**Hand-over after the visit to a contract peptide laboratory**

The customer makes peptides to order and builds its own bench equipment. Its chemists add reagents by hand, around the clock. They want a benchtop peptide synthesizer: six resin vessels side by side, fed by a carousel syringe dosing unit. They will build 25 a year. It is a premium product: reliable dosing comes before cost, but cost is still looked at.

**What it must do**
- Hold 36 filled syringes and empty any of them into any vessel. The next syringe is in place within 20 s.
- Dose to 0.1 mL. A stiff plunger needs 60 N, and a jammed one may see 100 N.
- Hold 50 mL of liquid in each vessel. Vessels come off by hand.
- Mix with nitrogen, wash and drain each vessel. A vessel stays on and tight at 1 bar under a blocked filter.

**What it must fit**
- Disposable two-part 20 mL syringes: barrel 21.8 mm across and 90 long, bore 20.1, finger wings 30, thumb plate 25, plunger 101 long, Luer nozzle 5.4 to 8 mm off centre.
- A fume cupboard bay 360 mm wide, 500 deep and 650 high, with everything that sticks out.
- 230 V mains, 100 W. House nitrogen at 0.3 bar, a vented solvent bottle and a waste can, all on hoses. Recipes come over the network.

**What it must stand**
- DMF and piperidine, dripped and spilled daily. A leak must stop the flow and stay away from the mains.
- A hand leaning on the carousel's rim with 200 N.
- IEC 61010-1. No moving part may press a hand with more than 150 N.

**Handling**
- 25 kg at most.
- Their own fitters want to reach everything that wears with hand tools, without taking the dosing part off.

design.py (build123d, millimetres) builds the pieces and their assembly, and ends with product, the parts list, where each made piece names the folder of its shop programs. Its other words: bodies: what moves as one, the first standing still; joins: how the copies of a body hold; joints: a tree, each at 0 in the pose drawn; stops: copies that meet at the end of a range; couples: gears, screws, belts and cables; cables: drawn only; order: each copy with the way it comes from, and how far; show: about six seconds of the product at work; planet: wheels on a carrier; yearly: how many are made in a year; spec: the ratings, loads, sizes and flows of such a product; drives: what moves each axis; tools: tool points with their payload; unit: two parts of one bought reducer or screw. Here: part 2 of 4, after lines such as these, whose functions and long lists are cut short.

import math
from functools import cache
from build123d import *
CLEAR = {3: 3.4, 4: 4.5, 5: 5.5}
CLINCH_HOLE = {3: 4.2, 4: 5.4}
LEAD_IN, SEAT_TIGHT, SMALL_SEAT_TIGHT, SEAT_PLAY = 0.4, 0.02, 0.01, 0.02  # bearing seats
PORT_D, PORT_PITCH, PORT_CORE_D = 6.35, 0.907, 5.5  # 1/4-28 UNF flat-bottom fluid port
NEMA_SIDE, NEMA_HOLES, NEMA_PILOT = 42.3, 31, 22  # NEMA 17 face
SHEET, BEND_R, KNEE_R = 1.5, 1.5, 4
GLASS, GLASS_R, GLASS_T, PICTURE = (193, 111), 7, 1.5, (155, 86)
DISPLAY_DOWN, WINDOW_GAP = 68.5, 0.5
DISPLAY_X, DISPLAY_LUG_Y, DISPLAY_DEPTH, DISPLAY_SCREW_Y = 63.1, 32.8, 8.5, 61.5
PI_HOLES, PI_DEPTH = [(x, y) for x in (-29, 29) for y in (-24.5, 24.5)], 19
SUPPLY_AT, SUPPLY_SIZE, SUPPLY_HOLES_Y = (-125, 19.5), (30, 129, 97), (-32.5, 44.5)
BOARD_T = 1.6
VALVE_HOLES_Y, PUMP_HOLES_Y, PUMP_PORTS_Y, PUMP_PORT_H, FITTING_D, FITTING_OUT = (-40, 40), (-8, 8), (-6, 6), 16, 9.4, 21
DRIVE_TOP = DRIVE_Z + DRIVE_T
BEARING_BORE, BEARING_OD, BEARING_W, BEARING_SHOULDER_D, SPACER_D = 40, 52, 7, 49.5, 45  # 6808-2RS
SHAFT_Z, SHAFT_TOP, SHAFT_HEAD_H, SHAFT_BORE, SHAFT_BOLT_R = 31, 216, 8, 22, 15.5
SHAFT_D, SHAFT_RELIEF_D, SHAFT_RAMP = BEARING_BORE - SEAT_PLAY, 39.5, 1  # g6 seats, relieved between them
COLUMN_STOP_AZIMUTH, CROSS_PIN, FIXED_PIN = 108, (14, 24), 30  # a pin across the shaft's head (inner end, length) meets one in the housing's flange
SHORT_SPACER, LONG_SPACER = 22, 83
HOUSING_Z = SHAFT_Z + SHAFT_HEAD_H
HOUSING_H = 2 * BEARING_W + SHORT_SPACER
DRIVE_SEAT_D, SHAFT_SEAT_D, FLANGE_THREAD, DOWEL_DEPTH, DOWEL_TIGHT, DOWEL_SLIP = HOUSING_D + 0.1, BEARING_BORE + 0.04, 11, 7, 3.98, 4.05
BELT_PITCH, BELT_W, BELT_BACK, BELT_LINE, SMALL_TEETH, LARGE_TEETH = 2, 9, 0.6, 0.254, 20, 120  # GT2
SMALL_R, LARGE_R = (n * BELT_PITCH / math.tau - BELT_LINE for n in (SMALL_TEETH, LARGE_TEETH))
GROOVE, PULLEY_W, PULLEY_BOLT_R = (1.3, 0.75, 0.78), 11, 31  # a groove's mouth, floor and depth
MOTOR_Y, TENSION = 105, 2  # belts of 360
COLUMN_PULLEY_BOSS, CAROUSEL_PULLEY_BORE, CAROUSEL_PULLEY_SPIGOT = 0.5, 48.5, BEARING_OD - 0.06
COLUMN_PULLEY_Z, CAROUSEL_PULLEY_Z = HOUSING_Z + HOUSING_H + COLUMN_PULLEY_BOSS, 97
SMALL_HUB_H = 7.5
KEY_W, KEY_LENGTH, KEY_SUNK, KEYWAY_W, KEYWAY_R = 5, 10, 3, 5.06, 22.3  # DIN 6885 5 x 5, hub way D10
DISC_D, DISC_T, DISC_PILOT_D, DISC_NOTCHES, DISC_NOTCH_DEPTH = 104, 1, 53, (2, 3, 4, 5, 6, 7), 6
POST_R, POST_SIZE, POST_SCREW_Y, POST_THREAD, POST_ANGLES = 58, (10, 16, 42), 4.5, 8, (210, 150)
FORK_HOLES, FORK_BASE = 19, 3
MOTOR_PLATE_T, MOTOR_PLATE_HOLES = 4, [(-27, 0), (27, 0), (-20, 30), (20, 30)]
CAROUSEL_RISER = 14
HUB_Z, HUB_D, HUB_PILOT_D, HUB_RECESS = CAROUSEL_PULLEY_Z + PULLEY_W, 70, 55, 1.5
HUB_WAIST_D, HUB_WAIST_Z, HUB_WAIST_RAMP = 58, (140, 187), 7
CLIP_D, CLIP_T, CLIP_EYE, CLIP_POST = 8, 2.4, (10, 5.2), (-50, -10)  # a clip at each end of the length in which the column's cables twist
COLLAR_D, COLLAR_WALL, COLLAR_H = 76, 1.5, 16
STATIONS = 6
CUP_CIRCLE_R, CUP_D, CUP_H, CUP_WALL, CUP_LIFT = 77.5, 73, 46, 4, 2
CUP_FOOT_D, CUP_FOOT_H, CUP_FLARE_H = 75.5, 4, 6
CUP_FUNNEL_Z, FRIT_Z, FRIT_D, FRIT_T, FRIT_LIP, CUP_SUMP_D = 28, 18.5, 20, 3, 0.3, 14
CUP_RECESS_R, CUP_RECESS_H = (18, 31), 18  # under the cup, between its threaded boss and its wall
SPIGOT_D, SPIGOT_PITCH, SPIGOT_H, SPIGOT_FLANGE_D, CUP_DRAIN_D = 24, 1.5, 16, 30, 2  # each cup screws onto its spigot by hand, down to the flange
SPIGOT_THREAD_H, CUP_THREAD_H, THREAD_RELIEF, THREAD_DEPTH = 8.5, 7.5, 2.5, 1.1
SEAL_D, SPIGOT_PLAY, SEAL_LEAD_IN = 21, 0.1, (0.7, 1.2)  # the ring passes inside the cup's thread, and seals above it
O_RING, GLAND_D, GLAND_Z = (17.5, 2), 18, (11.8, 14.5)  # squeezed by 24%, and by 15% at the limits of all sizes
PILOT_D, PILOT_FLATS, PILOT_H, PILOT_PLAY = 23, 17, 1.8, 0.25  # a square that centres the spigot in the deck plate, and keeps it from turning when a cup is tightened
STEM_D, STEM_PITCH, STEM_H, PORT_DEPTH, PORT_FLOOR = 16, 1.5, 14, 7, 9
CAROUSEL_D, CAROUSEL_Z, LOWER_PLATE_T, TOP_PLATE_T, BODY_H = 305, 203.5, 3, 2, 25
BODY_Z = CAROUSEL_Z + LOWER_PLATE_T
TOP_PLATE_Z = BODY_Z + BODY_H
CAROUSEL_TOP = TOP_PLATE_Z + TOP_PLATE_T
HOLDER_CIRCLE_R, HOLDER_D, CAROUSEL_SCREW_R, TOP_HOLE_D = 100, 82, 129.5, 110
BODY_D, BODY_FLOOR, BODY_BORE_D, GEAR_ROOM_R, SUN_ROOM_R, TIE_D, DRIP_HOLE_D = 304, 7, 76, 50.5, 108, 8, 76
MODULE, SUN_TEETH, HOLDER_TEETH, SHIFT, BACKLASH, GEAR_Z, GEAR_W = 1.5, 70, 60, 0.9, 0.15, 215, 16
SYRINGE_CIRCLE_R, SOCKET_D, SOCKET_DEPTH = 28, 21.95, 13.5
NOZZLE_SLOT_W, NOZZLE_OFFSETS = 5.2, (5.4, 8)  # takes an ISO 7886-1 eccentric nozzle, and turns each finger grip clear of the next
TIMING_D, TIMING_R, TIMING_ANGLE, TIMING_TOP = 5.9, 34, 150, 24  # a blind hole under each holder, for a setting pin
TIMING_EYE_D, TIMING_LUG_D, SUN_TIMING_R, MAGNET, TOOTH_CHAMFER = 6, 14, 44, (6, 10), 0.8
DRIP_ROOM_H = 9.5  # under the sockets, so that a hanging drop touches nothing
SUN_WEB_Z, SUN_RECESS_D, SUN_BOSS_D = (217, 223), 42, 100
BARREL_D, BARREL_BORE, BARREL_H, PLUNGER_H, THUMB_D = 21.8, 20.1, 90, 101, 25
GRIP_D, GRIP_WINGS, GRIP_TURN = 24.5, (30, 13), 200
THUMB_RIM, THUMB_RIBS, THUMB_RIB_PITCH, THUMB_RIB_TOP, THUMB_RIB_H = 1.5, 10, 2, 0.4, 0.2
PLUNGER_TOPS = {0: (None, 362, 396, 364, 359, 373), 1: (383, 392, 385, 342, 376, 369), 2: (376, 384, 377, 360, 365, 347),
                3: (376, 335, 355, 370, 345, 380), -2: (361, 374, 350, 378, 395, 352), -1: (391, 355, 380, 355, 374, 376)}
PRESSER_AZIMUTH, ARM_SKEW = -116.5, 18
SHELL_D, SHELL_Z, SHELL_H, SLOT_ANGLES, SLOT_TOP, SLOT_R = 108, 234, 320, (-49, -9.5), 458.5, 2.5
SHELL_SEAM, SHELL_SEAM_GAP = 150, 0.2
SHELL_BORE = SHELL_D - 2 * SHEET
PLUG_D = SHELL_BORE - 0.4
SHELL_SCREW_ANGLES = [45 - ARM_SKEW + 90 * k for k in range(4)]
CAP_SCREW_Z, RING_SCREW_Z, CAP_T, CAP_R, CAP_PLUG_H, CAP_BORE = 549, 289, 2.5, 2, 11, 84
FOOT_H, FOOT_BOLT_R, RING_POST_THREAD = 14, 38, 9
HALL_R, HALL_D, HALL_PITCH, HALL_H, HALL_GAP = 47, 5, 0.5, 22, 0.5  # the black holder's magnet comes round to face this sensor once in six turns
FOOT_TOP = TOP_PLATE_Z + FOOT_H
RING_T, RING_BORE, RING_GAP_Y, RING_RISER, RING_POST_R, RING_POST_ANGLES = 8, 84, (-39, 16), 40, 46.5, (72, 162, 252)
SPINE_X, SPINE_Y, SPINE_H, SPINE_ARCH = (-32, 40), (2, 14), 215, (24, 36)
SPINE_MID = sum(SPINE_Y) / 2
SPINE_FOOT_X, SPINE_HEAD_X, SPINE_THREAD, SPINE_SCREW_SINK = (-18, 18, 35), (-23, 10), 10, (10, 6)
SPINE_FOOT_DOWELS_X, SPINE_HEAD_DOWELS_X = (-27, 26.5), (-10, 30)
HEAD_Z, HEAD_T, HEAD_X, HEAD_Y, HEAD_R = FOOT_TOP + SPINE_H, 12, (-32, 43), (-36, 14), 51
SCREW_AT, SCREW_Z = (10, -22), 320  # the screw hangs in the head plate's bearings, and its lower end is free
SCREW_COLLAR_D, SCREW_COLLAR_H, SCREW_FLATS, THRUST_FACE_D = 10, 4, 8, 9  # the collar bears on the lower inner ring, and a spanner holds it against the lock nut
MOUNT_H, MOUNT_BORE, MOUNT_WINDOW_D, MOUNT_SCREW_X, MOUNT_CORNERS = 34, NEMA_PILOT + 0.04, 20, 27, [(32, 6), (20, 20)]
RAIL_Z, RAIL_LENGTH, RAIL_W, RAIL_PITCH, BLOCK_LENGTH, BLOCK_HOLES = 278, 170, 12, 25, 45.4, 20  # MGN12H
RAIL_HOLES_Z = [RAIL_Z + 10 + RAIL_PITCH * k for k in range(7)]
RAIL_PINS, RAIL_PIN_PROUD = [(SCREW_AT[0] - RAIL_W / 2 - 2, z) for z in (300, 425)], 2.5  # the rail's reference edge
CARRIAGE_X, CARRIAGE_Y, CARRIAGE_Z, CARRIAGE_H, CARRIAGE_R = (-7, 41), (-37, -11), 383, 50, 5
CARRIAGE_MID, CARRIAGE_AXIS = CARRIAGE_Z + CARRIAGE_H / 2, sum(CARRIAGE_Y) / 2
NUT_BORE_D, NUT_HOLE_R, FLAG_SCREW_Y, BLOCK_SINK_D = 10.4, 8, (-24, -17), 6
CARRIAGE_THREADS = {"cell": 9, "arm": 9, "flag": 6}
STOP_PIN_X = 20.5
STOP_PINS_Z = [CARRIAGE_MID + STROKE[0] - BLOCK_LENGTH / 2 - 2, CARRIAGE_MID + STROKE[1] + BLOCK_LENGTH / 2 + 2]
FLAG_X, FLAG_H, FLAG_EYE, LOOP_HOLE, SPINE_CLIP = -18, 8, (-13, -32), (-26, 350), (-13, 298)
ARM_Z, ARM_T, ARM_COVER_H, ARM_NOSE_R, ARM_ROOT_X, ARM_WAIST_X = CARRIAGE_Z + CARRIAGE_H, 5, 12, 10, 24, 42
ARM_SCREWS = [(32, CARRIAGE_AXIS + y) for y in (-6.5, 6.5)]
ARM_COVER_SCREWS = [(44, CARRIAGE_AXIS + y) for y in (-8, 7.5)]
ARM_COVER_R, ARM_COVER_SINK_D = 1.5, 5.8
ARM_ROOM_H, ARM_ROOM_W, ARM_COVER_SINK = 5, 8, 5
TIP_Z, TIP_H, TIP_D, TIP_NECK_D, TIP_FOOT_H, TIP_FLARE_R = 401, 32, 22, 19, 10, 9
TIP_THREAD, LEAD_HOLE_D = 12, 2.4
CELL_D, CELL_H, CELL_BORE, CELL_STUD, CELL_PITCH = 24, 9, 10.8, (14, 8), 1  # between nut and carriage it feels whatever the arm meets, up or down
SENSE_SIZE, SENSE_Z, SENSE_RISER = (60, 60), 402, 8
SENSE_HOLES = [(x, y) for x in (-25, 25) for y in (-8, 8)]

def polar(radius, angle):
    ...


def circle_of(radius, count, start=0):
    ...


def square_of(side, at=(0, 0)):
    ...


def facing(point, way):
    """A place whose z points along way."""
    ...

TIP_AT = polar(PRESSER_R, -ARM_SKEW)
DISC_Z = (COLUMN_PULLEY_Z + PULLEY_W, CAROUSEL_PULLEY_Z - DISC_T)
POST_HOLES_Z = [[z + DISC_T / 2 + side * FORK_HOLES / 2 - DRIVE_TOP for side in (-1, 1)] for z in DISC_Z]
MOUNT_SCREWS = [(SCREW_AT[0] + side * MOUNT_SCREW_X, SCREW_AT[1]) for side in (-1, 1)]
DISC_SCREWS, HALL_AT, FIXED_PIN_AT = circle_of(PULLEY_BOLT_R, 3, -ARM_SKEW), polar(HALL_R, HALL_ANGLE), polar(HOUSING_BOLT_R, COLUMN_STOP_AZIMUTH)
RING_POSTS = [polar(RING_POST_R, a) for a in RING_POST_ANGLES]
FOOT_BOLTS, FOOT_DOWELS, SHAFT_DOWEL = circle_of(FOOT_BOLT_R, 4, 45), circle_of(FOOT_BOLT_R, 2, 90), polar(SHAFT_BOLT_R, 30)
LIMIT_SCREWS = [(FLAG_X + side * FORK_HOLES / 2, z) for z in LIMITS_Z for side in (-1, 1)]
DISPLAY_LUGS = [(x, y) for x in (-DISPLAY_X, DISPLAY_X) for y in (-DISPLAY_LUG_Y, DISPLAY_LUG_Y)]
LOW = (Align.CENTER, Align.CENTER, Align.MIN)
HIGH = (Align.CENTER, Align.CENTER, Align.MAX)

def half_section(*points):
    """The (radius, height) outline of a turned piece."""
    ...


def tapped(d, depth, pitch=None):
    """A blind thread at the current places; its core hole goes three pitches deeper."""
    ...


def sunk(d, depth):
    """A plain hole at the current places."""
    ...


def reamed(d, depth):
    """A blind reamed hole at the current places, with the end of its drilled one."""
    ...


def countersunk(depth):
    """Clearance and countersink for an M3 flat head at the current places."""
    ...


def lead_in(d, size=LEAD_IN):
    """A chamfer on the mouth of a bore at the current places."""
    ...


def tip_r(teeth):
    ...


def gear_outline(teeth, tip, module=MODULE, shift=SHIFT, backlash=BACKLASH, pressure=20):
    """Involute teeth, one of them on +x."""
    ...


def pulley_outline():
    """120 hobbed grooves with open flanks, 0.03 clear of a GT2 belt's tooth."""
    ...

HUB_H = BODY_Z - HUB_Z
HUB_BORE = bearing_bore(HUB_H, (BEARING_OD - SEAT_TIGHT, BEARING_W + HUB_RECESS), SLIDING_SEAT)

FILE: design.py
HUB_PROFILE = [(HUB_D / 2 - 0.5, 0), (HUB_D / 2, 0.5), (HUB_D / 2, CAROUSEL_Z - HUB_Z - 1), (HUB_D / 2 - 1, CAROUSEL_Z - HUB_Z), (HUB_PILOT_D / 2, CAROUSEL_Z - HUB_Z),
               (HUB_PILOT_D / 2, HUB_H - 0.3), (HUB_PILOT_D / 2 - 0.3, HUB_H)]
HUB_WAIST = [(d / 2, z - HUB_Z) for d, z in ((HUB_D, HUB_WAIST_Z[0]), (HUB_WAIST_D, HUB_WAIST_Z[0] + HUB_WAIST_RAMP), (HUB_WAIST_D, HUB_WAIST_Z[1] - HUB_WAIST_RAMP), (HUB_D, HUB_WAIST_Z[1]))]


def make_hub():
    with BuildPart() as hub:
        revolve(half_section(*HUB_PROFILE[:2], *HUB_WAIST, *HUB_PROFILE[2:], *HUB_BORE), Axis.Z)
        for face in (Plane.XY.offset(CAROUSEL_Z - HUB_Z), Plane(origin=(0, 0, 0), x_dir=(1, 0, 0), z_dir=(0, 0, -1))):
            with Locations(face), PolarLocations(PULLEY_BOLT_R, 6):
                tapped(4, FLANGE_THREAD)
    return hub.part


SHAFT_H = SHAFT_TOP - SHAFT_Z
BEARINGS_Z = [HOUSING_Z, HOUSING_Z + HOUSING_H - BEARING_W, HUB_Z + HUB_RECESS, BODY_Z - BEARING_W]
SHAFT_PROFILE = [(SPACER_D / 2 - 0.5, 0), (SPACER_D / 2, 0.5), (SPACER_D / 2, SHAFT_HEAD_H), (SHAFT_D / 2, SHAFT_HEAD_H), (SHAFT_D / 2, SHAFT_H - 1), (SHAFT_D / 2 - 1, SHAFT_H)]
SEAT_TOPS = [BEARINGS_Z[0] + BEARING_W, DISC_Z[0] + DISC_T, BEARINGS_Z[2] + BEARING_W]  # the second seat carries the column pulley too
SHAFT_RELIEFS = [[(SHAFT_D / 2, low), (SHAFT_RELIEF_D / 2, low + SHAFT_RAMP), (SHAFT_RELIEF_D / 2, high - SHAFT_RAMP), (SHAFT_D / 2, high)]
                 for top, seat in zip(SEAT_TOPS, BEARINGS_Z[1:]) for low, high in [(top + 2 - SHAFT_Z, seat - 2 - SHAFT_Z)]]
SHAFT_BORE_PROFILE = [(SHAFT_BORE / 2 + 1, SHAFT_H), (SHAFT_BORE / 2, SHAFT_H - 1), (SHAFT_BORE / 2, 2), (SHAFT_BORE / 2 + 2, 0)]
KEY_Z = COLUMN_PULLEY_Z + PULLEY_W / 2


def make_column_shaft():
    with BuildPart() as shaft:
        revolve(half_section(*SHAFT_PROFILE[:4], *(corner for relief in SHAFT_RELIEFS for corner in relief), *SHAFT_PROFILE[4:], *SHAFT_BORE_PROFILE), Axis.Z)
        with Locations(facing((SPACER_D / 2, 0, SHAFT_HEAD_H / 2), (1, 0, 0))):
            sunk(DOWEL_TIGHT, SPACER_D / 2 - CROSS_PIN[0])
        with BuildSketch(Plane.YZ.offset(BEARING_BORE / 2 - KEY_SUNK)):
            with Locations((0, KEY_Z - SHAFT_Z)):
                SlotOverall(KEY_LENGTH, KEY_W, rotation=90)
        extrude(amount=KEY_W, mode=Mode.SUBTRACT)
        with Locations((0, 0, SHAFT_H)):
            with PolarLocations(SHAFT_BOLT_R, 6):
                tapped(4, FLANGE_THREAD)
            with Locations(SHAFT_DOWEL):
                sunk(DOWEL_TIGHT, DOWEL_DEPTH)
    return shaft.part


def spacer_profile(length):
    bore, outside = BEARING_BORE / 2 + 0.1, SPACER_D / 2
    return [(outside, 0), (outside, length)], [(bore + 0.3, length), (bore, length - 0.3), (bore, 0.3), (bore + 0.3, 0)]


def spacer(length):
    outside, inside = spacer_profile(length)
    with BuildPart() as sleeve:
        revolve(half_section(*outside, *inside), Axis.Z)
    return sleeve.part


def make_short_spacer():
    return spacer(SHORT_SPACER)


def make_long_spacer():
    return spacer(LONG_SPACER)


def make_column_pulley():
    with BuildPart() as pulley:
        extrude(pulley_outline(), amount=PULLEY_W)
        Cylinder(SPACER_D / 2, COLUMN_PULLEY_BOSS, align=HIGH)
        with Locations((0, 0, PULLEY_W)):
            Cylinder(DISC_PILOT_D / 2, DISC_T, align=LOW)
        Hole(SHAFT_SEAT_D / 2)
        with Locations(facing((0, 0, -COLUMN_PULLEY_BOSS), (0, 0, -1))):
            lead_in(SHAFT_SEAT_D)
        with Locations((KEYWAY_R / 2, 0)):
            Box(KEYWAY_R, KEYWAY_W, 4 * PULLEY_W, mode=Mode.SUBTRACT)
        with Locations(*DISC_SCREWS):
            Hole(4 / 2)
    return pulley.part


def make_carousel_pulley():
    with BuildPart() as pulley:
        extrude(pulley_outline(), amount=PULLEY_W)
        Cylinder(DISC_PILOT_D / 2, DISC_T, align=HIGH)
        with Locations((0, 0, PULLEY_W)):
            Cylinder(CAROUSEL_PULLEY_SPIGOT / 2, HUB_RECESS, align=LOW)
        Hole(CAROUSEL_PULLEY_BORE / 2)
        with Locations(facing((0, 0, -DISC_T), (0, 0, -1))):
            lead_in(CAROUSEL_PULLEY_BORE)
        with PolarLocations(PULLEY_BOLT_R, 6):
            Hole(CLEAR[4] / 2)
    return pulley.part


def make_index_disc():  # a notch stands in the sensor at each station, and its width tells which station that is
    with BuildPart() as disc:
        with BuildSketch():
            Circle(DISC_D / 2)
            Circle(DISC_PILOT_D / 2 + 0.1, mode=Mode.SUBTRACT)
            with PolarLocations(PULLEY_BOLT_R, 6):
                Circle(CLEAR[4] / 2, mode=Mode.SUBTRACT)
            for k, width in enumerate(DISC_NOTCHES):
                angle = POST_ANGLES[0] + 360 * k / STATIONS
                with Locations(polar(DISC_D / 2, angle)):
                    Rectangle(2 * DISC_NOTCH_DEPTH, width, rotation=angle, mode=Mode.SUBTRACT)
        extrude(amount=DISC_T)
    return disc.part


def make_sensor_post():
    with BuildPart() as post:
        Box(*POST_SIZE, align=LOW)
        with Locations(*(facing((0, 0, z), (1, 0, 0)) for pair in POST_HOLES_Z for z in pair)):
            Hole(3 / 2)
        with Locations(*(facing((0, y, 0), (0, 0, -1)) for y in (-POST_SCREW_Y, POST_SCREW_Y))):
            tapped(3, POST_THREAD)
    return post.part


# ---------------------------------------------------------------- vessels
STEM_END = -CUP_LIFT - STEM_H
PILOT_END = -CUP_LIFT - PILOT_H
STEM_PROFILE = [(STEM_D / 2 - 1.2, STEM_END), (STEM_D / 2, STEM_END + 1.2), (STEM_D / 2, PILOT_END - 2.5), (STEM_D / 2 - 1.1, PILOT_END - 2.5), (STEM_D / 2 - 1.1, PILOT_END),
                (PILOT_D / 2, PILOT_END), (PILOT_D / 2, -CUP_LIFT), (SPIGOT_FLANGE_D / 2, -CUP_LIFT), (SPIGOT_FLANGE_D / 2, 0)]
SPIGOT_R, SPIGOT_ROOT_R = (SEAL_D - SPIGOT_PLAY) / 2, SPIGOT_D / 2 - THREAD_DEPTH
SPIGOT_PROFILE = [(SPIGOT_ROOT_R, 0), (SPIGOT_ROOT_R, THREAD_RELIEF), (SPIGOT_D / 2, THREAD_RELIEF), (SPIGOT_D / 2, SPIGOT_THREAD_H - THREAD_DEPTH), (SPIGOT_ROOT_R, SPIGOT_THREAD_H),
                  (SPIGOT_R, SPIGOT_THREAD_H), (SPIGOT_R, SPIGOT_H - LEAD_IN), (SPIGOT_R - LEAD_IN, SPIGOT_H)]
CUP_PROFILE = [(CUP_FOOT_D / 2 - 1, 0), (CUP_FOOT_D / 2, 1), (CUP_FOOT_D / 2, CUP_FOOT_H), (CUP_D / 2, CUP_FOOT_H + CUP_FLARE_H), (CUP_D / 2, CUP_H - 0.5), (CUP_D / 2 - 0.5, CUP_H)]
FRIT_LIP_R = FRIT_D / 2 - FRIT_LIP
CUP_BOWL = [(CUP_D / 2 - CUP_WALL + 0.5, CUP_H), (CUP_D / 2 - CUP_WALL, CUP_H - 0.5), (CUP_D / 2 - CUP_WALL, CUP_FUNNEL_Z), (FRIT_D / 2 + 0.2, FRIT_Z + FRIT_T + 1.2),
            (FRIT_LIP_R, FRIT_Z + FRIT_T + 0.3), (FRIT_LIP_R, FRIT_Z), (CUP_SUMP_D / 2, FRIT_Z)]
CUP_RELIEF_D, CUP_RELIEF_TOP = SPIGOT_D + 0.4, CUP_THREAD_H + THREAD_RELIEF
CUP_SEAL = [(CUP_SUMP_D / 2, SPIGOT_H + 0.3), (SEAL_D / 2, SPIGOT_H + 0.3), (SEAL_D / 2, CUP_RELIEF_TOP + SEAL_LEAD_IN[1]), (SEAL_D / 2 + SEAL_LEAD_IN[0], CUP_RELIEF_TOP)]
CUP_THREAD = [(CUP_RELIEF_D / 2, CUP_RELIEF_TOP), (CUP_RELIEF_D / 2, CUP_THREAD_H), (SPIGOT_D / 2, CUP_THREAD_H), (SPIGOT_D / 2, LEAD_IN), (SPIGOT_D / 2 + LEAD_IN, 0)]


def make_cup_spigot():
    port_floor, core = STEM_END + PORT_FLOOR, PORT_CORE_D / 2
    gland = [(SPIGOT_R, GLAND_Z[0]), (GLAND_D / 2, GLAND_Z[0]), (GLAND_D / 2, GLAND_Z[1]), (SPIGOT_R, GLAND_Z[1])]
    drain = [(CUP_DRAIN_D / 2, SPIGOT_H), (CUP_DRAIN_D / 2, port_floor), (core, port_floor), (core, STEM_END + PORT_DEPTH), (PORT_D / 2, STEM_END + PORT_DEPTH), (PORT_D / 2, STEM_END)]
    with BuildPart() as spigot:
        revolve(half_section(*STEM_PROFILE, *SPIGOT_PROFILE[:-2], *gland, *SPIGOT_PROFILE[-2:], *drain), Axis.Z)
        with Locations((0, 0, -CUP_LIFT)), PolarLocations(PILOT_FLATS / 2, 4):
            Box(PILOT_D - PILOT_FLATS, PILOT_D, PILOT_H, align=(Align.MIN, Align.CENTER, Align.MAX), mode=Mode.SUBTRACT)
    return spigot.part


def cup_recess():
    with BuildSketch() as recess:
        Circle(CUP_RECESS_R[1])
        Circle(CUP_RECESS_R[0], mode=Mode.SUBTRACT)
    return recess.sketch


def make_cup():
    with BuildPart() as cup:
        revolve(half_section(*CUP_PROFILE, *CUP_BOWL, *CUP_SEAL, *CUP_THREAD), Axis.Z)
        extrude(cup_recess(), amount=CUP_RECESS_H, mode=Mode.SUBTRACT)
        with Locations((0, 0, FRIT_Z + FRIT_T)):  # the frit snaps in under a lip
            sunk(FRIT_D, FRIT_T)
    return cup.part


def make_hub_collar():  # an upstand, laser-welded all round into the deck plate, that keeps spills out of the base
    with BuildPart() as collar:
        Cylinder(COLLAR_D / 2, COLLAR_H, align=LOW)
        Hole(COLLAR_D / 2 - COLLAR_WALL)
    return collar.part


# ---------------------------------------------------------------- carousel
HOLDERS, TIES = circle_of(HOLDER_CIRCLE_R, STATIONS), circle_of(CAROUSEL_SCREW_R, STATIONS, 30)
HOLDER_SEATS = [Rot(0, 0, 60 * k) * Pos(HOLDER_CIRCLE_R, 0) * Rot(0, 0, 60 * k * SUN_TEETH / HOLDER_TEETH) for k in PLUNGER_TOPS]
# Timing: one setting pin goes through the sun into the carousel body, and six stand in the lower plate's eyes; each holder then drops in one way only.
TIMING_AT, SUN_TIMING_AT = polar(TIMING_R, TIMING_ANGLE), polar(SUN_TIMING_R, -ARM_SKEW)
TIMING_EYES = [tuple((seat * Pos(*TIMING_AT)).position)[:2] for seat in HOLDER_SEATS]


def lower_plate_outline():
    with BuildSketch() as outline:
        Circle(CAROUSEL_D / 2)
        Circle(HUB_PILOT_D / 2 + 0.1, mode=Mode.SUBTRACT)
        with Locations(*HOLDERS):
            Circle(DRIP_HOLE_D / 2, mode=Mode.SUBTRACT)
        with Locations(*TIMING_EYES):
            Circle(TIMING_LUG_D / 2)
            Circle(TIMING_EYE_D / 2, mode=Mode.SUBTRACT)
    return outline.sketch


def make_lower_plate():
    with BuildPart() as plate:
        extrude(lower_plate_outline(), amount=LOWER_PLATE_T)
        with PolarLocations(PULLEY_BOLT_R, 6):
            Hole(CLEAR[4] / 2)
        with Locations(*(facing((x, y, 0), (0, 0, -1)) for x, y in TIES)):
            countersunk(LOWER_PLATE_T)
    return plate.part


def top_plate_outline():
    with BuildSketch() as outline:
        Circle(CAROUSEL_D / 2)
        Circle(TOP_HOLE_D / 2, mode=Mode.SUBTRACT)
        with Locations(*HOLDERS):
            Circle(HOLDER_D / 2 + 0.4, mode=Mode.SUBTRACT)
    return outline.sketch


def make_top_plate():
    with BuildPart() as plate:
        extrude(top_plate_outline(), amount=TOP_PLATE_T)
        with Locations(*((x, y, TOP_PLATE_T) for x, y in TIES)):
            countersunk(TOP_PLATE_T)
    return plate.part


def gear_room():
    with BuildSketch() as room:
        Circle(SUN_ROOM_R)
        with Locations(*HOLDERS):
            Circle(GEAR_ROOM_R)
        fillet(room.vertices().filter_by(lambda v: abs(Vector(v).length - SUN_ROOM_R) < 0.1), 3)
    return room.sketch


JOURNAL_D = HOLDER_D + 0.3

def make_carousel_body():
    with BuildPart() as body:
        Cylinder(BODY_D / 2, BODY_H, align=LOW)
        extrude(Pos(0, 0, BODY_FLOOR) * gear_room(), amount=BODY_H, mode=Mode.SUBTRACT)
        for centres, d in ((HOLDERS, JOURNAL_D), ([(0, 0)], BODY_BORE_D), (TIES, TIE_D + 0.1), ([(SUN_TIMING_R, 0)], TIMING_D)):
            with Locations(*centres):
                Hole(d / 2)
        with Locations(*((x, y, BODY_FLOOR) for x, y in HOLDERS)):
            lead_in(JOURNAL_D)
    return body.part


HOLDER_H, HOLDER_GEAR_Z = CAROUSEL_TOP - BODY_Z, GEAR_Z - BODY_Z
SOCKETS = circle_of(SYRINGE_CIRCLE_R, 6, 180)
DRIP_ROOM = [(DRIP_HOLE_D / 2, 0), (DRIP_HOLE_D / 2, DRIP_ROOM_H)]


def holder_profile(radius):
    """The outside of a holder, with its gear band turned to this radius and chamfered where it enters the mesh."""
    journal, low, high = HOLDER_D / 2, HOLDER_GEAR_Z, HOLDER_GEAR_Z + GEAR_W
    return [(journal - 0.5, 0), (journal, 0.5), (journal, low), (radius - TOOTH_CHAMFER, low), (radius, low + TOOTH_CHAMFER), (radius, high), (journal, high),
            (journal, HOLDER_H - 0.3), (journal - 0.3, HOLDER_H)]


def nozzle_slot(k):
    """In the floor of the socket k, toward the side where the syringe has its nozzle."""
    turn = 180 + 60 * k + GRIP_TURN
    with BuildSketch() as slot:
        with Locations(Vector(SOCKETS[k]) + Vector(polar(sum(NOZZLE_OFFSETS) / 2, turn))):
            SlotCenterToCenter(NOZZLE_OFFSETS[1] - NOZZLE_OFFSETS[0], NOZZLE_SLOT_W, rotation=turn)
    return slot.sketch


@cache
def make_holder():
    tip, low = tip_r(HOLDER_TEETH), HOLDER_GEAR_Z
    with BuildPart() as holder:
        extrude(Pos(0, 0, low) * gear_outline(HOLDER_TEETH, tip), amount=GEAR_W)
        revolve(half_section((tip - TOOTH_CHAMFER - 1, low - 1), (tip + 1, low - 1), (tip + 1, low + TOOTH_CHAMFER + 1)), Axis.Z, mode=Mode.SUBTRACT)
        revolve(half_section((0, 0), *holder_profile(HOLDER_D / 2 + 1), (0, HOLDER_H)), Axis.Z)
        revolve(half_section((0, 0), *DRIP_ROOM, (0, DRIP_ROOM_H)), Axis.Z, mode=Mode.SUBTRACT)
        with Locations(*((x, y, HOLDER_H) for x, y in SOCKETS)):
            sunk(SOCKET_D, SOCKET_DEPTH)
            lead_in(SOCKET_D)
        for k in range(len(SOCKETS)):
            extrude(nozzle_slot(k), amount=HOLDER_H - SOCKET_DEPTH, mode=Mode.SUBTRACT)
        with Locations((*TIMING_AT, TIMING_TOP)):
            sunk(TIMING_D, TIMING_TOP)
    return holder.part


SUN_H = TOP_PLATE_Z - BODY_Z


def sun_profile(radius):
    """Outside and inside of the sun gear, with its gear band turned to this radius."""
    low, high, web, seat = HOLDER_GEAR_Z, HOLDER_GEAR_Z + GEAR_W, [z - BODY_Z for z in SUN_WEB_Z], SHAFT_SEAT_D / 2
    return ([(SPACER_D / 2, 0), (SPACER_D / 2, low), (radius, low), (radius, high), (SUN_BOSS_D / 2, high), (SUN_BOSS_D / 2, SUN_H)],
            [(SUN_RECESS_D / 2, SUN_H), (SUN_RECESS_D / 2, web[1]), (SHAFT_BORE / 2, web[1]), (SHAFT_BORE / 2, web[0]), (seat, web[0]), (seat, 0.5), (seat + 0.5, 0)])


def make_sun_gear():
    outside, inside = sun_profile(SUN_BOSS_D / 2 + 1)
    with BuildPart() as sun:
        with BuildSketch(Plane.XY.offset(HOLDER_GEAR_Z)):
            add(gear_outline(SUN_TEETH, tip_r(SUN_TEETH)))
            Circle(SUN_BOSS_D / 2 - 5, mode=Mode.SUBTRACT)
        extrude(amount=GEAR_W)
        revolve(half_section(*outside, *inside), Axis.Z)
        for centres, d in ((circle_of(SHAFT_BOLT_R, 6), CLEAR[4]), ([SHAFT_DOWEL], DOWEL_SLIP), (FOOT_BOLTS, 5), ([SUN_TIMING_AT], TIMING_D)):
            with Locations(*centres):
                Hole(d / 2)
        with Locations(*((x, y, SUN_H) for x, y in FOOT_DOWELS)):
            sunk(DOWEL_TIGHT, DOWEL_DEPTH)
    return sun.part


# ---------------------------------------------------------------- column
SHELL_STEP = SHELL_Z - TOP_PLATE_Z
FOOT_PROFILE = [(SHELL_D / 2, 0), (SHELL_D / 2, SHELL_STEP), (PLUG_D / 2, SHELL_STEP), (PLUG_D / 2, FOOT_H - 1), (PLUG_D / 2 - 1, FOOT_H)]
FOOT_BORE = [(SHAFT_BORE / 2 + 1, FOOT_H), (SHAFT_BORE / 2, FOOT_H - 1), (SHAFT_BORE / 2, 0)]
SMALL_BEARING = (6, 19, 6)  # 626: bore, outside, width
SMALL_SEAT_D, SMALL_FLANGE_T = SMALL_BEARING[1] - SMALL_SEAT_TIGHT, 1.5
SPINE_FOOT_DOWELS, SPINE_HEAD_DOWELS = ([(x, SPINE_MID) for x in row] for row in (SPINE_FOOT_DOWELS_X, SPINE_HEAD_DOWELS_X))


def make_column_foot():
    with BuildPart() as foot:
        revolve(half_section(*FOOT_PROFILE, *FOOT_BORE), Axis.Z)
        for centres, d in ((FOOT_BOLTS, CLEAR[5]), (FOOT_DOWELS + SPINE_FOOT_DOWELS, DOWEL_SLIP), ([HALL_AT], HALL_D)):
            with Locations(*centres):
                Hole(d / 2)
        with Locations(*((x, y, FOOT_H) for x, y in RING_POSTS)):
            tapped(4, RING_POST_THREAD)
        with Locations(*(facing((x, SPINE_MID, 0), (0, 0, -1)) for x in SPINE_FOOT_X)):
            sunk(CLEAR[5], FOOT_H)
            sunk(*SPINE_SCREW_SINK)
    return foot.part


def spine_outline():
    """(x, height) of the spine, with an arch at its foot for the cables."""
    with BuildSketch() as outline:
        with Locations((SPINE_X[0], 0)):
            Rectangle(SPINE_X[1] - SPINE_X[0], SPINE_H, align=(Align.MIN, Align.MIN))
        RectangleRounded(SPINE_ARCH[0], 2 * SPINE_ARCH[1], 8, mode=Mode.SUBTRACT)
    return outline.sketch


def spine_holes():
    """(x, height) and diameter of the holes through the spine."""
    lower = lambda points: [(x, z - FOOT_TOP) for x, z in points]
    return {"rail": (lower((SCREW_AT[0], z) for z in RAIL_HOLES_Z), CLEAR[4]), "pins": (lower([(STOP_PIN_X, z) for z in STOP_PINS_Z] + RAIL_PINS), DOWEL_TIGHT),
            "lead": (lower([LOOP_HOLE]), CLEAR[4]), "clip": (lower([SPINE_CLIP]), 4),
            "threads": (lower(LIMIT_SCREWS + [(-x, SENSE_Z + z) for x, z in SENSE_HOLES]), 3)}


def make_spine():  # lying on its back: y is the height, and the rail is on top
    thickness = SPINE_Y[1] - SPINE_Y[0]
    with BuildPart() as spine:
        extrude(spine_outline(), amount=thickness)
        for centres, d in spine_holes().values():
            with Locations(*centres):
                Hole(d / 2)
        with Locations(*(facing((x, 0, thickness / 2), (0, -1, 0)) for x in SPINE_FOOT_X), *(facing((x, SPINE_H, thickness / 2), (0, 1, 0)) for x in SPINE_HEAD_X)):
            tapped(5, SPINE_THREAD)
        with Locations(*(facing((x, 0, thickness / 2), (0, -1, 0)) for x in SPINE_FOOT_DOWELS_X), *(facing((x, SPINE_H, thickness / 2), (0, 1, 0)) for x in SPINE_HEAD_DOWELS_X)):
            reamed(DOWEL_TIGHT, DOWEL_DEPTH)
    return spine.part


def head_outline():
    with BuildSketch() as outline:
        with Locations((HEAD_X[0], HEAD_Y[0])):
            Rectangle(HEAD_X[1] - HEAD_X[0], HEAD_Y[1] - HEAD_Y[0], align=(Align.MIN, Align.MIN))
        Circle(HEAD_R, mode=Mode.INTERSECT)
        fillet(outline.vertices(), 3)
    return outline.sketch


def make_head_plate():
    with BuildPart() as head:
        extrude(head_outline(), amount=HEAD_T)
        for centres, d in (([SCREW_AT], SMALL_SEAT_D), ([(x, SPINE_MID) for x in SPINE_HEAD_X], CLEAR[5]), (SPINE_HEAD_DOWELS, DOWEL_SLIP), (MOUNT_SCREWS, 4)):
            with Locations(*centres):
                Hole(d / 2)
        with Locations((*SCREW_AT, HEAD_T), facing((*SCREW_AT, 0), (0, 0, -1))):
            lead_in(SMALL_SEAT_D)
    return head.part


THRUST_SPACER_H = HEAD_T - 2 * (SMALL_BEARING[2] - SMALL_FLANGE_T)
THRUST_SPACER_BORE, THRUST_WEB_D, THRUST_WEB_T = SMALL_BEARING[0] + 0.1, SMALL_BEARING[1] - 0.5, 1.6  # the web keeps it in line until the screw is in


def make_thrust_spacer():  # ground to the gap that its two inner rings leave when their play is taken up: the lock nut closes on it, and not on the balls
    with BuildPart() as spacer_ring:
        Cylinder(THRUST_FACE_D / 2, THRUST_SPACER_H)
        Cylinder(THRUST_WEB_D / 2, THRUST_WEB_T)
        Hole(THRUST_SPACER_BORE / 2)
    return spacer_ring.part


MOUNT_HOLES = [(side * MOUNT_SCREW_X, 0) for side in (-1, 1)]
MOUNT_WINDOW_Z = 19.5


def mount_outline():
    quarter = MOUNT_CORNERS + [(-x, y) for x, y in MOUNT_CORNERS[::-1]]
    with BuildSketch() as outline:
        Polygon(*quarter, *((-x, -y) for x, y in quarter), align=None)
        fillet(outline.vertices(), 3)
    return outline.sketch


def make_motor_mount():  # one bore centres the motor's pilot on the upper thrust bearing's flange; the window reaches the coupling's screws
    with BuildPart() as mount:
        extrude(mount_outline(), amount=MOUNT_H)
        for centres, d in (([(0, 0)], MOUNT_BORE), (MOUNT_HOLES, CLEAR[4]), (square_of(NEMA_HOLES), CLEAR[3])):
            with Locations(*centres):
                Hole(d / 2)
        with Locations(*(facing((x, y, 0), (0, 0, -1)) for x, y in square_of(NEMA_HOLES))):
            sunk(BLOCK_SINK_D, MOUNT_H - MOTOR_PLATE_T)
        with Locations((0, 0, MOUNT_H), facing((0, 0, 0), (0, 0, -1))):
            lead_in(MOUNT_BORE)
        with Locations(facing((0, 0, MOUNT_WINDOW_Z), (0, 1, 0))):
            Hole(MOUNT_WINDOW_D / 2)
    return mount.part


def ring_outline():
    with BuildSketch() as outline:
        Circle(PLUG_D / 2)
        Circle(RING_BORE / 2, mode=Mode.SUBTRACT)
        with Locations((0, RING_GAP_Y[0])):
            Rectangle(SHELL_D, RING_GAP_Y[1] - RING_GAP_Y[0], align=(Align.MIN, Align.MIN), mode=Mode.SUBTRACT)
        fillet(outline.vertices().filter_by(lambda v: v.X > 1), 1)
    return outline.sketch


RING_Z = FOOT_TOP + RING_RISER


def radial(radius, z):
    """Point and outward direction of the four screws round the shell."""
    return [((*polar(radius, a), z), (*polar(1, a), 0)) for a in SHELL_SCREW_ANGLES]


def make_shell_ring():
    with BuildPart() as ring:
        extrude(ring_outline(), amount=RING_T)
        with Locations(*RING_POSTS):
            Hole(CLEAR[4] / 2)
        with Locations(*(facing(*hole) for hole in radial(PLUG_D / 2, RING_SCREW_Z - RING_Z))):
            sunk(3, 14)
    return ring.part


def make_column_shell():
    slot_w = SHELL_D * math.sin(math.radians(SLOT_ANGLES[1] - SLOT_ANGLES[0]) / 2)
    with BuildPart() as shell:
        with BuildSketch():
            Circle(SHELL_D / 2)
            Circle(SHELL_BORE / 2, mode=Mode.SUBTRACT)
            Rectangle(SHELL_D, SHELL_SEAM_GAP, rotation=SHELL_SEAM, align=(Align.MIN, Align.CENTER), mode=Mode.SUBTRACT)
        extrude(amount=SHELL_H)
        for radius in (SHELL_D / 2 - 8, SHELL_D / 2 + 4):  # the slot's sides are square to the rolled sheet
            with BuildSketch(Plane.YZ.rotated((0, 0, sum(SLOT_ANGLES) / 2)).offset(radius)):
                RectangleRounded(slot_w * radius / math.sqrt(SHELL_D ** 2 / 4 - slot_w ** 2 / 4), 2 * (SLOT_TOP - SHELL_Z), SLOT_R)
        loft(ruled=True, mode=Mode.SUBTRACT)
        with Locations(*(facing(*hole) for hole in radial(SHELL_D / 2, RING_SCREW_Z - SHELL_Z))):
            sunk(CLEAR[3], 2 * SHEET)
        with Locations(*(facing(*hole) for hole in radial(SHELL_D / 2, CAP_SCREW_Z - SHELL_Z))):
            countersunk(2 * SHEET)
    return shell.part


CAP_PROFILE = [(PLUG_D / 2 - 1, -CAP_PLUG_H), (PLUG_D / 2, 1 - CAP_PLUG_H), (PLUG_D / 2, 0), (SHELL_D / 2, 0), (SHELL_D / 2, CAP_T)]
CAP_ROOF = -1.5


def make_column_cap():
    with BuildPart() as cap:
        revolve(half_section((0, CAP_ROOF), (CAP_BORE / 2, CAP_ROOF), (CAP_BORE / 2, -CAP_PLUG_H), *CAP_PROFILE, (0, CAP_T)), Axis.Z)
        fillet(cap.edges().group_by(Axis.Z)[-1], CAP_R)
        with Locations(*(facing(*hole) for hole in radial(PLUG_D / 2, CAP_SCREW_Z - SHELL_Z - SHELL_H))):
            sunk(3, 14)
    return cap.part


def carriage_outline():
    with BuildSketch() as outline:
        with Locations((CARRIAGE_X[0], CARRIAGE_Y[0])):
            Rectangle(CARRIAGE_X[1] - CARRIAGE_X[0], CARRIAGE_Y[1] - CARRIAGE_Y[0], align=(Align.MIN, Align.MIN))
        fillet(outline.vertices().group_by(Axis.X)[-1], CARRIAGE_R)
    return outline.sketch


NUT_SCREWS = [(SCREW_AT[0] + x, SCREW_AT[1] + y) for x, y in circle_of(NUT_HOLE_R, 4, 45)]  # tightened last, with the carriage run up, so that the nut finds the screw's line
BLOCK_SCREWS, BLOCK_SCREW_GRIP = square_of(BLOCK_HOLES, (SCREW_AT[0], CARRIAGE_H / 2)), 7


def make_carriage():
    width = CARRIAGE_Y[1] - CARRIAGE_Y[0]
    with BuildPart() as carriage:
        extrude(carriage_outline(), amount=CARRIAGE_H)
        with Locations((0, 0, CARRIAGE_H)):
            with Locations(SCREW_AT):
                sunk(NUT_BORE_D, CARRIAGE_H)
                tapped(CELL_STUD[0], CARRIAGE_THREADS["cell"], CELL_PITCH)
            with Locations(*ARM_SCREWS):
                tapped(4, CARRIAGE_THREADS["arm"])
        with Locations(*(facing((x, CARRIAGE_Y[0], z), (0, -1, 0)) for x, z in BLOCK_SCREWS)):
            sunk(CLEAR[3], width)
            sunk(BLOCK_SINK_D, width - BLOCK_SCREW_GRIP)
        with Locations(*(facing((CARRIAGE_X[0], y, CARRIAGE_H / 2), (-1, 0, 0)) for y in FLAG_SCREW_Y)):
            tapped(3, CARRIAGE_THREADS["flag"])
    return carriage.part


def arm_outline():
    """Straight inside the slot, then tapering to a round nose over the tip."""
    def tangent(corner, side):
        away = Vector(corner) - Vector(TIP_AT)
        return tuple(Vector(TIP_AT) + away.normalized().rotate(Axis.Z, side * math.degrees(math.acos(ARM_NOSE_R / away.length))) * ARM_NOSE_R)[:2]
    left, right = (ARM_WAIST_X, CARRIAGE_Y[0] - 0.5), (ARM_WAIST_X, CARRIAGE_Y[1] - 0.5)
    with BuildSketch() as outline:
        with BuildLine():
            Polyline(tangent(right, -1), right, (ARM_ROOT_X, right[1]), (ARM_ROOT_X, left[1]), left, tangent(left, 1))
            ThreePointArc(tangent(left, 1), (TIP_AT[0] + ARM_NOSE_R, TIP_AT[1]), tangent(right, -1))
        make_face()
    return outline.sketch


def make_arm_plate():
    with BuildPart() as arm:
        extrude(arm_outline(), amount=ARM_T, dir=(0, 0, 1))
        for centres, d in ((ARM_SCREWS + [TIP_AT], CLEAR[4]), (ARM_COVER_SCREWS, 3)):
            with Locations(*centres):
                Hole(d / 2)
    return arm.part


def arm_room():
    """Under the arm's cover: room for the heads of the arm's screws."""
    with BuildSketch() as room:
        with Locations((ARM_SCREWS[0][0], CARRIAGE_AXIS)):
            SlotCenterToCenter(ARM_SCREWS[1][1] - ARM_SCREWS[0][1], ARM_ROOM_W, rotation=90)
    return room.sketch


def make_arm_cover():
    with BuildPart() as cover:
        extrude(arm_outline(), amount=ARM_COVER_H, dir=(0, 0, 1))
        fillet(cover.edges().group_by(Axis.Z)[-1], ARM_COVER_R)
        extrude(arm_room(), amount=ARM_ROOM_H, mode=Mode.SUBTRACT)
        with Locations((*TIP_AT, ARM_ROOM_H)):
            sunk(ARM_ROOM_W, ARM_ROOM_H)
        with Locations(*((x, y, ARM_COVER_H) for x, y in ARM_COVER_SCREWS)):
            sunk(CLEAR[3], ARM_COVER_H)
            sunk(ARM_COVER_SINK_D, ARM_COVER_SINK)
    return cover.part


TIP_FLARE_H = math.sqrt(TIP_FLARE_R ** 2 - (TIP_FLARE_R - (TIP_D - TIP_NECK_D) / 2) ** 2)
TIP_FOOT = [(TIP_D / 2 - 0.5, 0), (TIP_D / 2, 0.5), (TIP_D / 2, TIP_FOOT_H)]
TIP_NECK = [(TIP_NECK_D / 2, TIP_FOOT_H + TIP_FLARE_H), (TIP_NECK_D / 2, TIP_H)]


def make_presser_tip():
    with BuildPart() as tip:
        with BuildSketch(Plane.XZ):
            with BuildLine():
                Polyline(*TIP_NECK, (0, TIP_H), (0, 0), *TIP_FOOT)
                RadiusArc(TIP_FOOT[-1], TIP_NECK[0], TIP_FLARE_R)
            make_face()
        revolve(axis=Axis.Z)
        with Locations((0, 0, TIP_H)):
            tapped(4, TIP_THREAD)
    return tip.part


def make_flag():  # trips both limit sensors, and holds the load cell's lead
    back = CARRIAGE_X[0]
    with BuildPart() as flag:
        with BuildSketch():
            Polygon((back, -36), (back, -11), (FLAG_X + 0.8, -11), (FLAG_X + 0.8, -3), (FLAG_X - 0.8, -3), (FLAG_X - 0.8, -13.5), (back - 3, -13.5),
                    (back - 3, -28), (back - 9, -28), (back - 9, -36), align=None)
            with Locations(FLAG_EYE):
                Circle(LEAD_HOLE_D / 2, mode=Mode.SUBTRACT)
        extrude(amount=FLAG_H / 2, both=True)
        with Locations(*(facing((back - 3, y, 0), (-1, 0, 0)) for y in FLAG_SCREW_Y)):
            sunk(CLEAR[3], 3)
    return flag.part


# ---------------------------------------------------------------- bought parts
def shank(d, length, top=0):
    return (d / 2, top), (d / 2, 0.12 * d - length), (0.38 * d, -length), (0, -length)


def drive_socket(key, z, depth):
    with BuildSketch(Plane.XY.offset(z - depth)) as socket:
        RegularPolygon(key / 2, 6, major_radius=False)
    return socket.sketch


@cache
def make_cap_screw(d, length):  # ISO 4762
    head, key = {2.5: (4.5, 2), 3: (5.5, 2.5), 4: (7, 3), 5: (8.5, 4)}[d]
    with BuildPart() as screw:
        revolve(half_section((0, d), (0.45 * head, d), (head / 2, 0.9 * d), (head / 2, 0), *shank(d, length)), Axis.Z)
        extrude(drive_socket(key, d, 0.55 * d), amount=d, mode=Mode.SUBTRACT)
    return screw.part


@cache
def make_button_screw(d, length):  # ISO 7380
    head, high, key = 1.9 * d, 0.55 * d, {3: 2, 4: 2.5, 5: 3}[d]
    with BuildPart() as screw:
        revolve(half_section((0, high), (0.25 * head, high), (0.43 * head, 0.55 * high), (head / 2, 0.15 * high), (head / 2, 0), *shank(d, length)), Axis.Z)
        extrude(drive_socket(key, high, 0.65 * high), amount=d, mode=Mode.SUBTRACT)
    return screw.part


@cache
def make_flat_screw(length):  # ISO 14581 M3
    with BuildPart() as screw:
        revolve(half_section((0, 0), (2.75, 0), (2.75, -0.05), *shank(3, length, -1.3)), Axis.Z)
        extrude(drive_socket(2, 0, 0.8), amount=1, mode=Mode.SUBTRACT)
    return screw.part


def make_set_screw():  # ISO 4026 M3 x 5, set on the shaft's flat with threadlocker
    with BuildPart() as screw:
        revolve(half_section((0, 0), *shank(3, 5)), Axis.Z)
        extrude(drive_socket(1.5, 0, 1.5), amount=2, mode=Mode.SUBTRACT)
    return screw.part


@cache
def make_nut(d, flats, height):
    with BuildPart() as nut:
        extrude(drive_socket(flats, 0, 0), amount=height)
        Hole(d / 2)
    return nut.part


def make_lock_nut():  # ISO 7040 M6
    with BuildPart() as nut:
        extrude(drive_socket(10, 0, 0), amount=5.2)
        Cylinder(4.7, LOCK_NUT_H, align=LOW)
        Hole(6 / 2)
    return nut.part


@cache
def make_clinch_nut(d):
    outside, height = {3: (6.3, 1.5), 4: (7.9, 2)}[d]
    with BuildPart() as nut:
        Cylinder(outside / 2, height, align=LOW)
        Cylinder(CLINCH_HOLE[d] / 2, 0.9, align=HIGH)
        Hole(d / 2)
    return nut.part


@cache
def make_sleeve(outside, bore, height):
    with BuildPart() as sleeve:
        Cylinder(outside / 2, height, align=LOW)
        if bore:
            Hole(bore / 2)
    return sleeve.part


@cache
def make_dowel(length):  # 4 mm, m6
    with BuildPart() as pin:
        Cylinder(2, length, align=LOW)
        chamfer(pin.edges().filter_by(GeomType.CIRCLE), 0.4)
    return pin.part


@cache
def make_riser(d, flats, height, stud):  # male-female hexagon standoff
    with BuildPart() as riser:
        extrude(drive_socket(flats, 0, 0), amount=height)
        Cylinder(d / 2, stud, align=HIGH)
        with Locations((0, 0, height)):
            sunk(d, riser_thread(d, height))
    return riser.part


def riser_thread(d, height):
    return min(2.5 * d, height - 2)


def make_inner_ring(bore, outside, width):
    return make_sleeve(bore + 0.32 * (outside - bore), bore, width)


@cache
def make_outer_ring(bore, outside, width, flange=0):  # with its seals, which lie a little under the faces
    inside, race, rim = bore / 2 + 0.16 * (outside - bore) + 0.05, bore / 2 + 0.36 * (outside - bore), outside / 2
    foot = [(flange / 2, 0), (flange / 2, SMALL_FLANGE_T), (rim, SMALL_FLANGE_T)] if flange else [(rim, 0)]
    with BuildPart() as ring:
        revolve(half_section((inside, 0.3), (race, 0.3), (race, 0), *foot, (rim, width), (race, width), (race, width - 0.3), (inside, width - 0.3)), Axis.Z)
    return ring.part


def make_key():
    with BuildPart() as key:
        with BuildSketch(Plane.YZ):
            SlotOverall(KEY_LENGTH, KEY_W, rotation=90)
        extrude(amount=KEY_W)
    return key.part


@cache
def make_stator(length, encoder=0):  # NEMA 17, face at z = 0, socket toward -y
    with BuildPart() as stator:
        with BuildSketch() as outline:
            Rectangle(NEMA_SIDE, NEMA_SIDE)
            chamfer(outline.vertices(), 5)
        extrude(amount=-length)
        Cylinder(NEMA_PILOT / 2, 2, align=LOW)
        with Locations((0, -NEMA_SIDE / 2 - 2.5, 6 - length)):
            Box(16, 6, 7)
        if encoder:
            with Locations((0, 0, -length)):
                Cylinder(15, encoder, align=HIGH)
        with Locations((0, 0, 2)):
            sunk(5.1, length - 2)
        with Locations(*square_of(NEMA_HOLES)):
            sunk(3, 4.5)
    return stator.part


@cache
def make_rotor(length, shaft):  # 5 mm shaft with a flat
    with BuildPart() as rotor:
        with Locations((0, 0, shaft)):
            Cylinder(2.5, shaft + length - 4.1, align=HIGH)
        with Locations((3, 0, shaft)):
            Box(2, 5, shaft - 4, align=HIGH, mode=Mode.SUBTRACT)
    return rotor.part


def make_small_pulley():  # GT2, 20 teeth
    top = SMALL_HUB_H + PULLEY_W
    with BuildPart() as pulley:
        revolve(half_section((2.5, 0), (8, 0), (8, SMALL_HUB_H), (SMALL_R, SMALL_HUB_H), (SMALL_R, top), (8, top), (8, top + 1.5), (2.5, top + 1.5)), Axis.Z)
        with BuildSketch(Plane.XY.offset(SMALL_HUB_H)):
            with PolarLocations(SMALL_R, SMALL_TEETH):
                mouth, floor, depth = GROOVE
                Polygon((0, -mouth / 2), (0, mouth / 2), (-depth, floor / 2), (-depth, -floor / 2), align=None)
        extrude(amount=PULLEY_W, mode=Mode.SUBTRACT)
        with Locations(facing((8, 0, SMALL_HUB_H / 2), (1, 0, 0))):
            sunk(3, 8)
    return pulley.part


def make_belt():  # its back only, without the teeth that lie in the grooves
    lean = math.degrees(math.asin((LARGE_R - SMALL_R) / MOTOR_Y))
    with BuildPart() as belt:
        with BuildSketch():
            for extra, mode in ((BELT_BACK, Mode.ADD), (0, Mode.SUBTRACT)):
                (a, b), (c, d) = polar(LARGE_R + extra, lean), polar(SMALL_R + extra, lean)
                with BuildLine():
                    ThreePointArc((a, b), (0, -LARGE_R - extra), (-a, b))
                    Line((-a, b), (-c, MOTOR_Y + d))
                    ThreePointArc((-c, MOTOR_Y + d), (0, MOTOR_Y + SMALL_R + extra), (c, MOTOR_Y + d))
                    Line((c, MOTOR_Y + d), (a, b))
                make_face(mode=mode)
        extrude(amount=BELT_W)
    return belt.part


@cache
def make_fork_sensor():
    with BuildPart() as fork:
        Box(24.5, 6.3, FORK_BASE, align=LOW)
        with GridLocations(7.55, 0, 2, 1):
            Box(4.45, 6.3, 10.8, align=LOW)
        with GridLocations(FORK_HOLES, 0, 2, 1):
            Hole(3.2 / 2)
    return fork.part


THRUST_Z = (HEAD_Z - SMALL_FLANGE_T, HEAD_Z + HEAD_T + SMALL_FLANGE_T)
PRESSER_MOTOR_Z = HEAD_Z + HEAD_T + MOUNT_H
CAROUSEL_MOTOR_Z = DRIVE_TOP + CAROUSEL_RISER
LOCK_NUT_H = 7
COUPLING_Z = THRUST_Z[1] + LOCK_NUT_H + 1


def make_lead_screw():  # Tr8 x 1.5, root 6.2, with a collar and a machined end
    steps = [(4, SCREW_Z, THRUST_Z[0]), (3, THRUST_Z[0], COUPLING_Z - 0.5), (2.5, COUPLING_Z - 0.5, COUPLING_Z + 6)]
    with BuildPart() as screw:
        revolve(half_section((0, 0), *((r, z - SCREW_Z) for r, *ends in steps for z in ends), (0, steps[-1][2] - SCREW_Z)), Axis.Z)
        with BuildPart(Plane.XY.offset(THRUST_Z[0] - SCREW_Z)) as collar:
            Cylinder(SCREW_COLLAR_D / 2, SCREW_COLLAR_H, align=HIGH)
            chamfer(collar.edges().group_by(Axis.Z)[-1], (SCREW_COLLAR_D - THRUST_FACE_D) / 2)
            Box(SCREW_COLLAR_D, SCREW_FLATS, SCREW_COLLAR_H, align=HIGH, mode=Mode.INTERSECT)
    return screw.part


def make_lead_nut():
    with BuildPart() as nut:
        Cylinder(11, 3.5, align=LOW)
        with Locations((0, 0, 5)):
            Cylinder(5.1, 15, align=HIGH)
        Hole(4.03)
        with PolarLocations(NUT_HOLE_R, 4, 45):
            Hole(3.5 / 2)
    return nut.part


def make_rail():  # MGN12, tapped from below; lying as the spine does
    with BuildPart() as rail:
        Box(RAIL_W, RAIL_LENGTH, 8, align=(Align.CENTER, Align.MIN, Align.MIN))
        with Locations((-6, 0, 5.5), (6, 0, 5.5)):
            Box(1.6, 2 * RAIL_LENGTH, 1.8, mode=Mode.SUBTRACT)
        with Locations(*(facing((0, z - RAIL_Z, 0), (0, 0, -1)) for z in RAIL_HOLES_Z)):
            sunk(4, 5.5)
    return rail.part


def make_rail_block():
    with BuildPart() as block:
        with Locations((0, 0, 13)):
            Box(27, BLOCK_LENGTH, 10, align=HIGH)
            with Locations(*square_of(BLOCK_HOLES)):
                sunk(3, 3.5)
        Box(12.1, BLOCK_LENGTH, 8.1, align=LOW, mode=Mode.SUBTRACT)
        with Locations((-6, 0, 5.5), (6, 0, 5.5)):
            Box(1.5, BLOCK_LENGTH, 1.7)
    return block.part


def make_load_cell():  # a ring round the screw: a hollow stud below, the nut's four threads above
    with BuildPart() as cell:
        Cylinder(CELL_D / 2, CELL_H, align=LOW)
        Cylinder(CELL_STUD[0] / 2, CELL_STUD[1], align=HIGH)
        Hole(CELL_BORE / 2)
        with Locations(*((x, y, CELL_H) for x, y in circle_of(NUT_HOLE_R, 4, 45))):
            sunk(3, 6)
    return cell.part


def make_barrel():  # 20 mL, with an eccentric 6% Luer tip to ISO 80369-7
    with BuildPart() as barrel:
        Cylinder(BARREL_D / 2, BARREL_H, align=LOW)
        with BuildSketch(Plane.XY.offset(BARREL_H)):
            (x, y), r = (side / 2 for side in GRIP_WINGS), GRIP_D / 2
            a, b = polar(r, math.degrees(math.atan2(y, x) + math.acos(r / math.hypot(x, y))))
            Circle(r)
            Polygon((x, -y), (x, y), (a, b), (-a, b), (-x, y), (-x, -y), (-a, -b), (a, -b), align=None)
        extrude(amount=-2)
        with Locations((0, 0, BARREL_H)):
            sunk(BARREL_BORE, BARREL_H - 1.2)
        with Locations((6, 0)):
            Cone(2, 2.3, 10, align=HIGH)
            Hole(1)
        with Locations((0, 0, BARREL_H - 3)):  # the bead that keeps the plunger in
            add(make_sleeve(BARREL_BORE + 0.5, BARREL_BORE - 0.8, 1))
    return barrel.part


def make_plunger():
    with BuildPart() as plunger:
        Cylinder(BARREL_BORE / 2, 2.5, align=LOW)
        with BuildSketch():
            with PolarLocations(0, 2, 0, 180):
                Rectangle(BARREL_BORE - 1, 1.4)
        extrude(amount=PLUNGER_H - 1)
        with Locations((0, 0, PLUNGER_H)):
            Cylinder(THUMB_D / 2, 1.8, align=HIGH)
        with BuildPart(mode=Mode.SUBTRACT):  # the furrows between the thumb plate's ribs, inside a plain rim
            with BuildSketch(Plane.XZ):
                half = (THUMB_RIB_PITCH - THUMB_RIB_TOP) / 2
                with GridLocations(THUMB_RIB_PITCH, 0, THUMB_RIBS + 1, 1):
                    Polygon((-half, PLUNGER_H), (0, PLUNGER_H - THUMB_RIB_H), (half, PLUNGER_H), align=None)
            extrude(amount=THUMB_D / 2, both=True)
            Cylinder(THUMB_D / 2 - THUMB_RIM, PLUNGER_H, align=LOW, mode=Mode.INTERSECT)
    return plunger.part


def make_o_ring():
    with BuildPart() as ring:
        Torus((GLAND_D + O_RING[1]) / 2, O_RING[1] / 2)
    return ring.part


def make_cable_clip():  # nylon P-clip: it lies on z = 0, its screw at the origin and its loop along x
    with BuildPart() as clip:
        with BuildSketch(Plane.YZ):
            with Locations((-4, 0)):
                Rectangle(CLIP_EYE[0] + 4, CLIP_T, align=(Align.MIN, Align.MIN))
            with Locations(CLIP_EYE):
                Circle(CLIP_EYE[1])
                Circle(CLIP_D / 2, mode=Mode.SUBTRACT)
        extrude(amount=5, both=True)
        Hole(CLEAR[4] / 2)
    return clip.part


def make_fitting():  # 1/4-28 flangeless nut with its ferrule
    with BuildPart() as fitting:
        Cylinder(FITTING_D / 2, 9, align=HIGH)
        Cylinder(PORT_D / 2, PORT_DEPTH, align=LOW)
        Cylinder(2.6, PORT_DEPTH + 3, align=LOW)
        Hole(1.6 / 2)
    return fitting.part

def make_display():
    with BuildPart() as display:
        with BuildSketch():
            RectangleRounded(*GLASS, GLASS_R)
        extrude(amount=-GLASS_T)
        Box(165, 100, 6, align=HIGH)
        Box(*PICTURE, 3, align=HIGH, mode=Mode.SUBTRACT)
        with Locations((0, 0, -6)):
            with Locations(*DISPLAY_LUGS):
                Cylinder(4, DISPLAY_DEPTH - 6, align=HIGH)
            with Locations(*PI_HOLES):
                Cylinder(2.5, PI_DEPTH - 6, align=HIGH)
        with Locations((0, 0, -9)):
            Box(65, 56, BOARD_T, align=HIGH)
            with Locations((10, -25)):  # its 5 V header
                Box(13, 6, 5, align=HIGH)
        for centres, z, d, depth in ((DISPLAY_LUGS, DISPLAY_DEPTH, 3, 5), (PI_HOLES, PI_DEPTH, 2.5, 6)):
            with Locations(*(facing((x, y, -z), (0, 0, -1)) for x, y in centres)):
                sunk(d, depth)
    return display.part


def make_display_seal():  # a bead that fills the gap between the glass and its window
    with BuildPart() as seal:
        with BuildSketch():
            RectangleRounded(GLASS[0] + 2 * WINDOW_GAP, GLASS[1] + 2 * WINDOW_GAP, GLASS_R + WINDOW_GAP)
            RectangleRounded(*GLASS, GLASS_R, mode=Mode.SUBTRACT)
        extrude(amount=-GLASS_T)
    return seal.part


def make_lcd_panel():
    with BuildPart() as panel:
        Box(*PICTURE, 3, align=HIGH)
    return panel.part


def make_computer():  # its parts point to -z
    with BuildPart() as computer:
        with Locations((10, 0)):
            Box(85, 56, BOARD_T, align=HIGH)
        with Locations(*PI_HOLES):
            Hole(2.7 / 2)
        for x, y, size in ((44, 18, (21, 16, 15)), (46, -1, (17, 14, 17)), (46, -19, (17, 14, 17)), (0, 24.5, (50, 5, 10)), (-3, 3, (15, 15, 8)), (-29, 0, (4, 22, 7))):
            with Locations((x, y)):
                Box(*size, align=HIGH)
    return computer.part


def make_supply():  # on edge, terminals toward +y
    with BuildPart() as supply:
        Box(*SUPPLY_SIZE, align=LOW)
        with Locations((8, SUPPLY_SIZE[1] / 2, 10)):
            Box(16, 26, 72, align=LOW, mode=Mode.SUBTRACT)
        with Locations(*(facing((0, y, 0), (0, 0, -1)) for y in SUPPLY_HOLES_Y)):
            sunk(3, 5)
    return supply.part
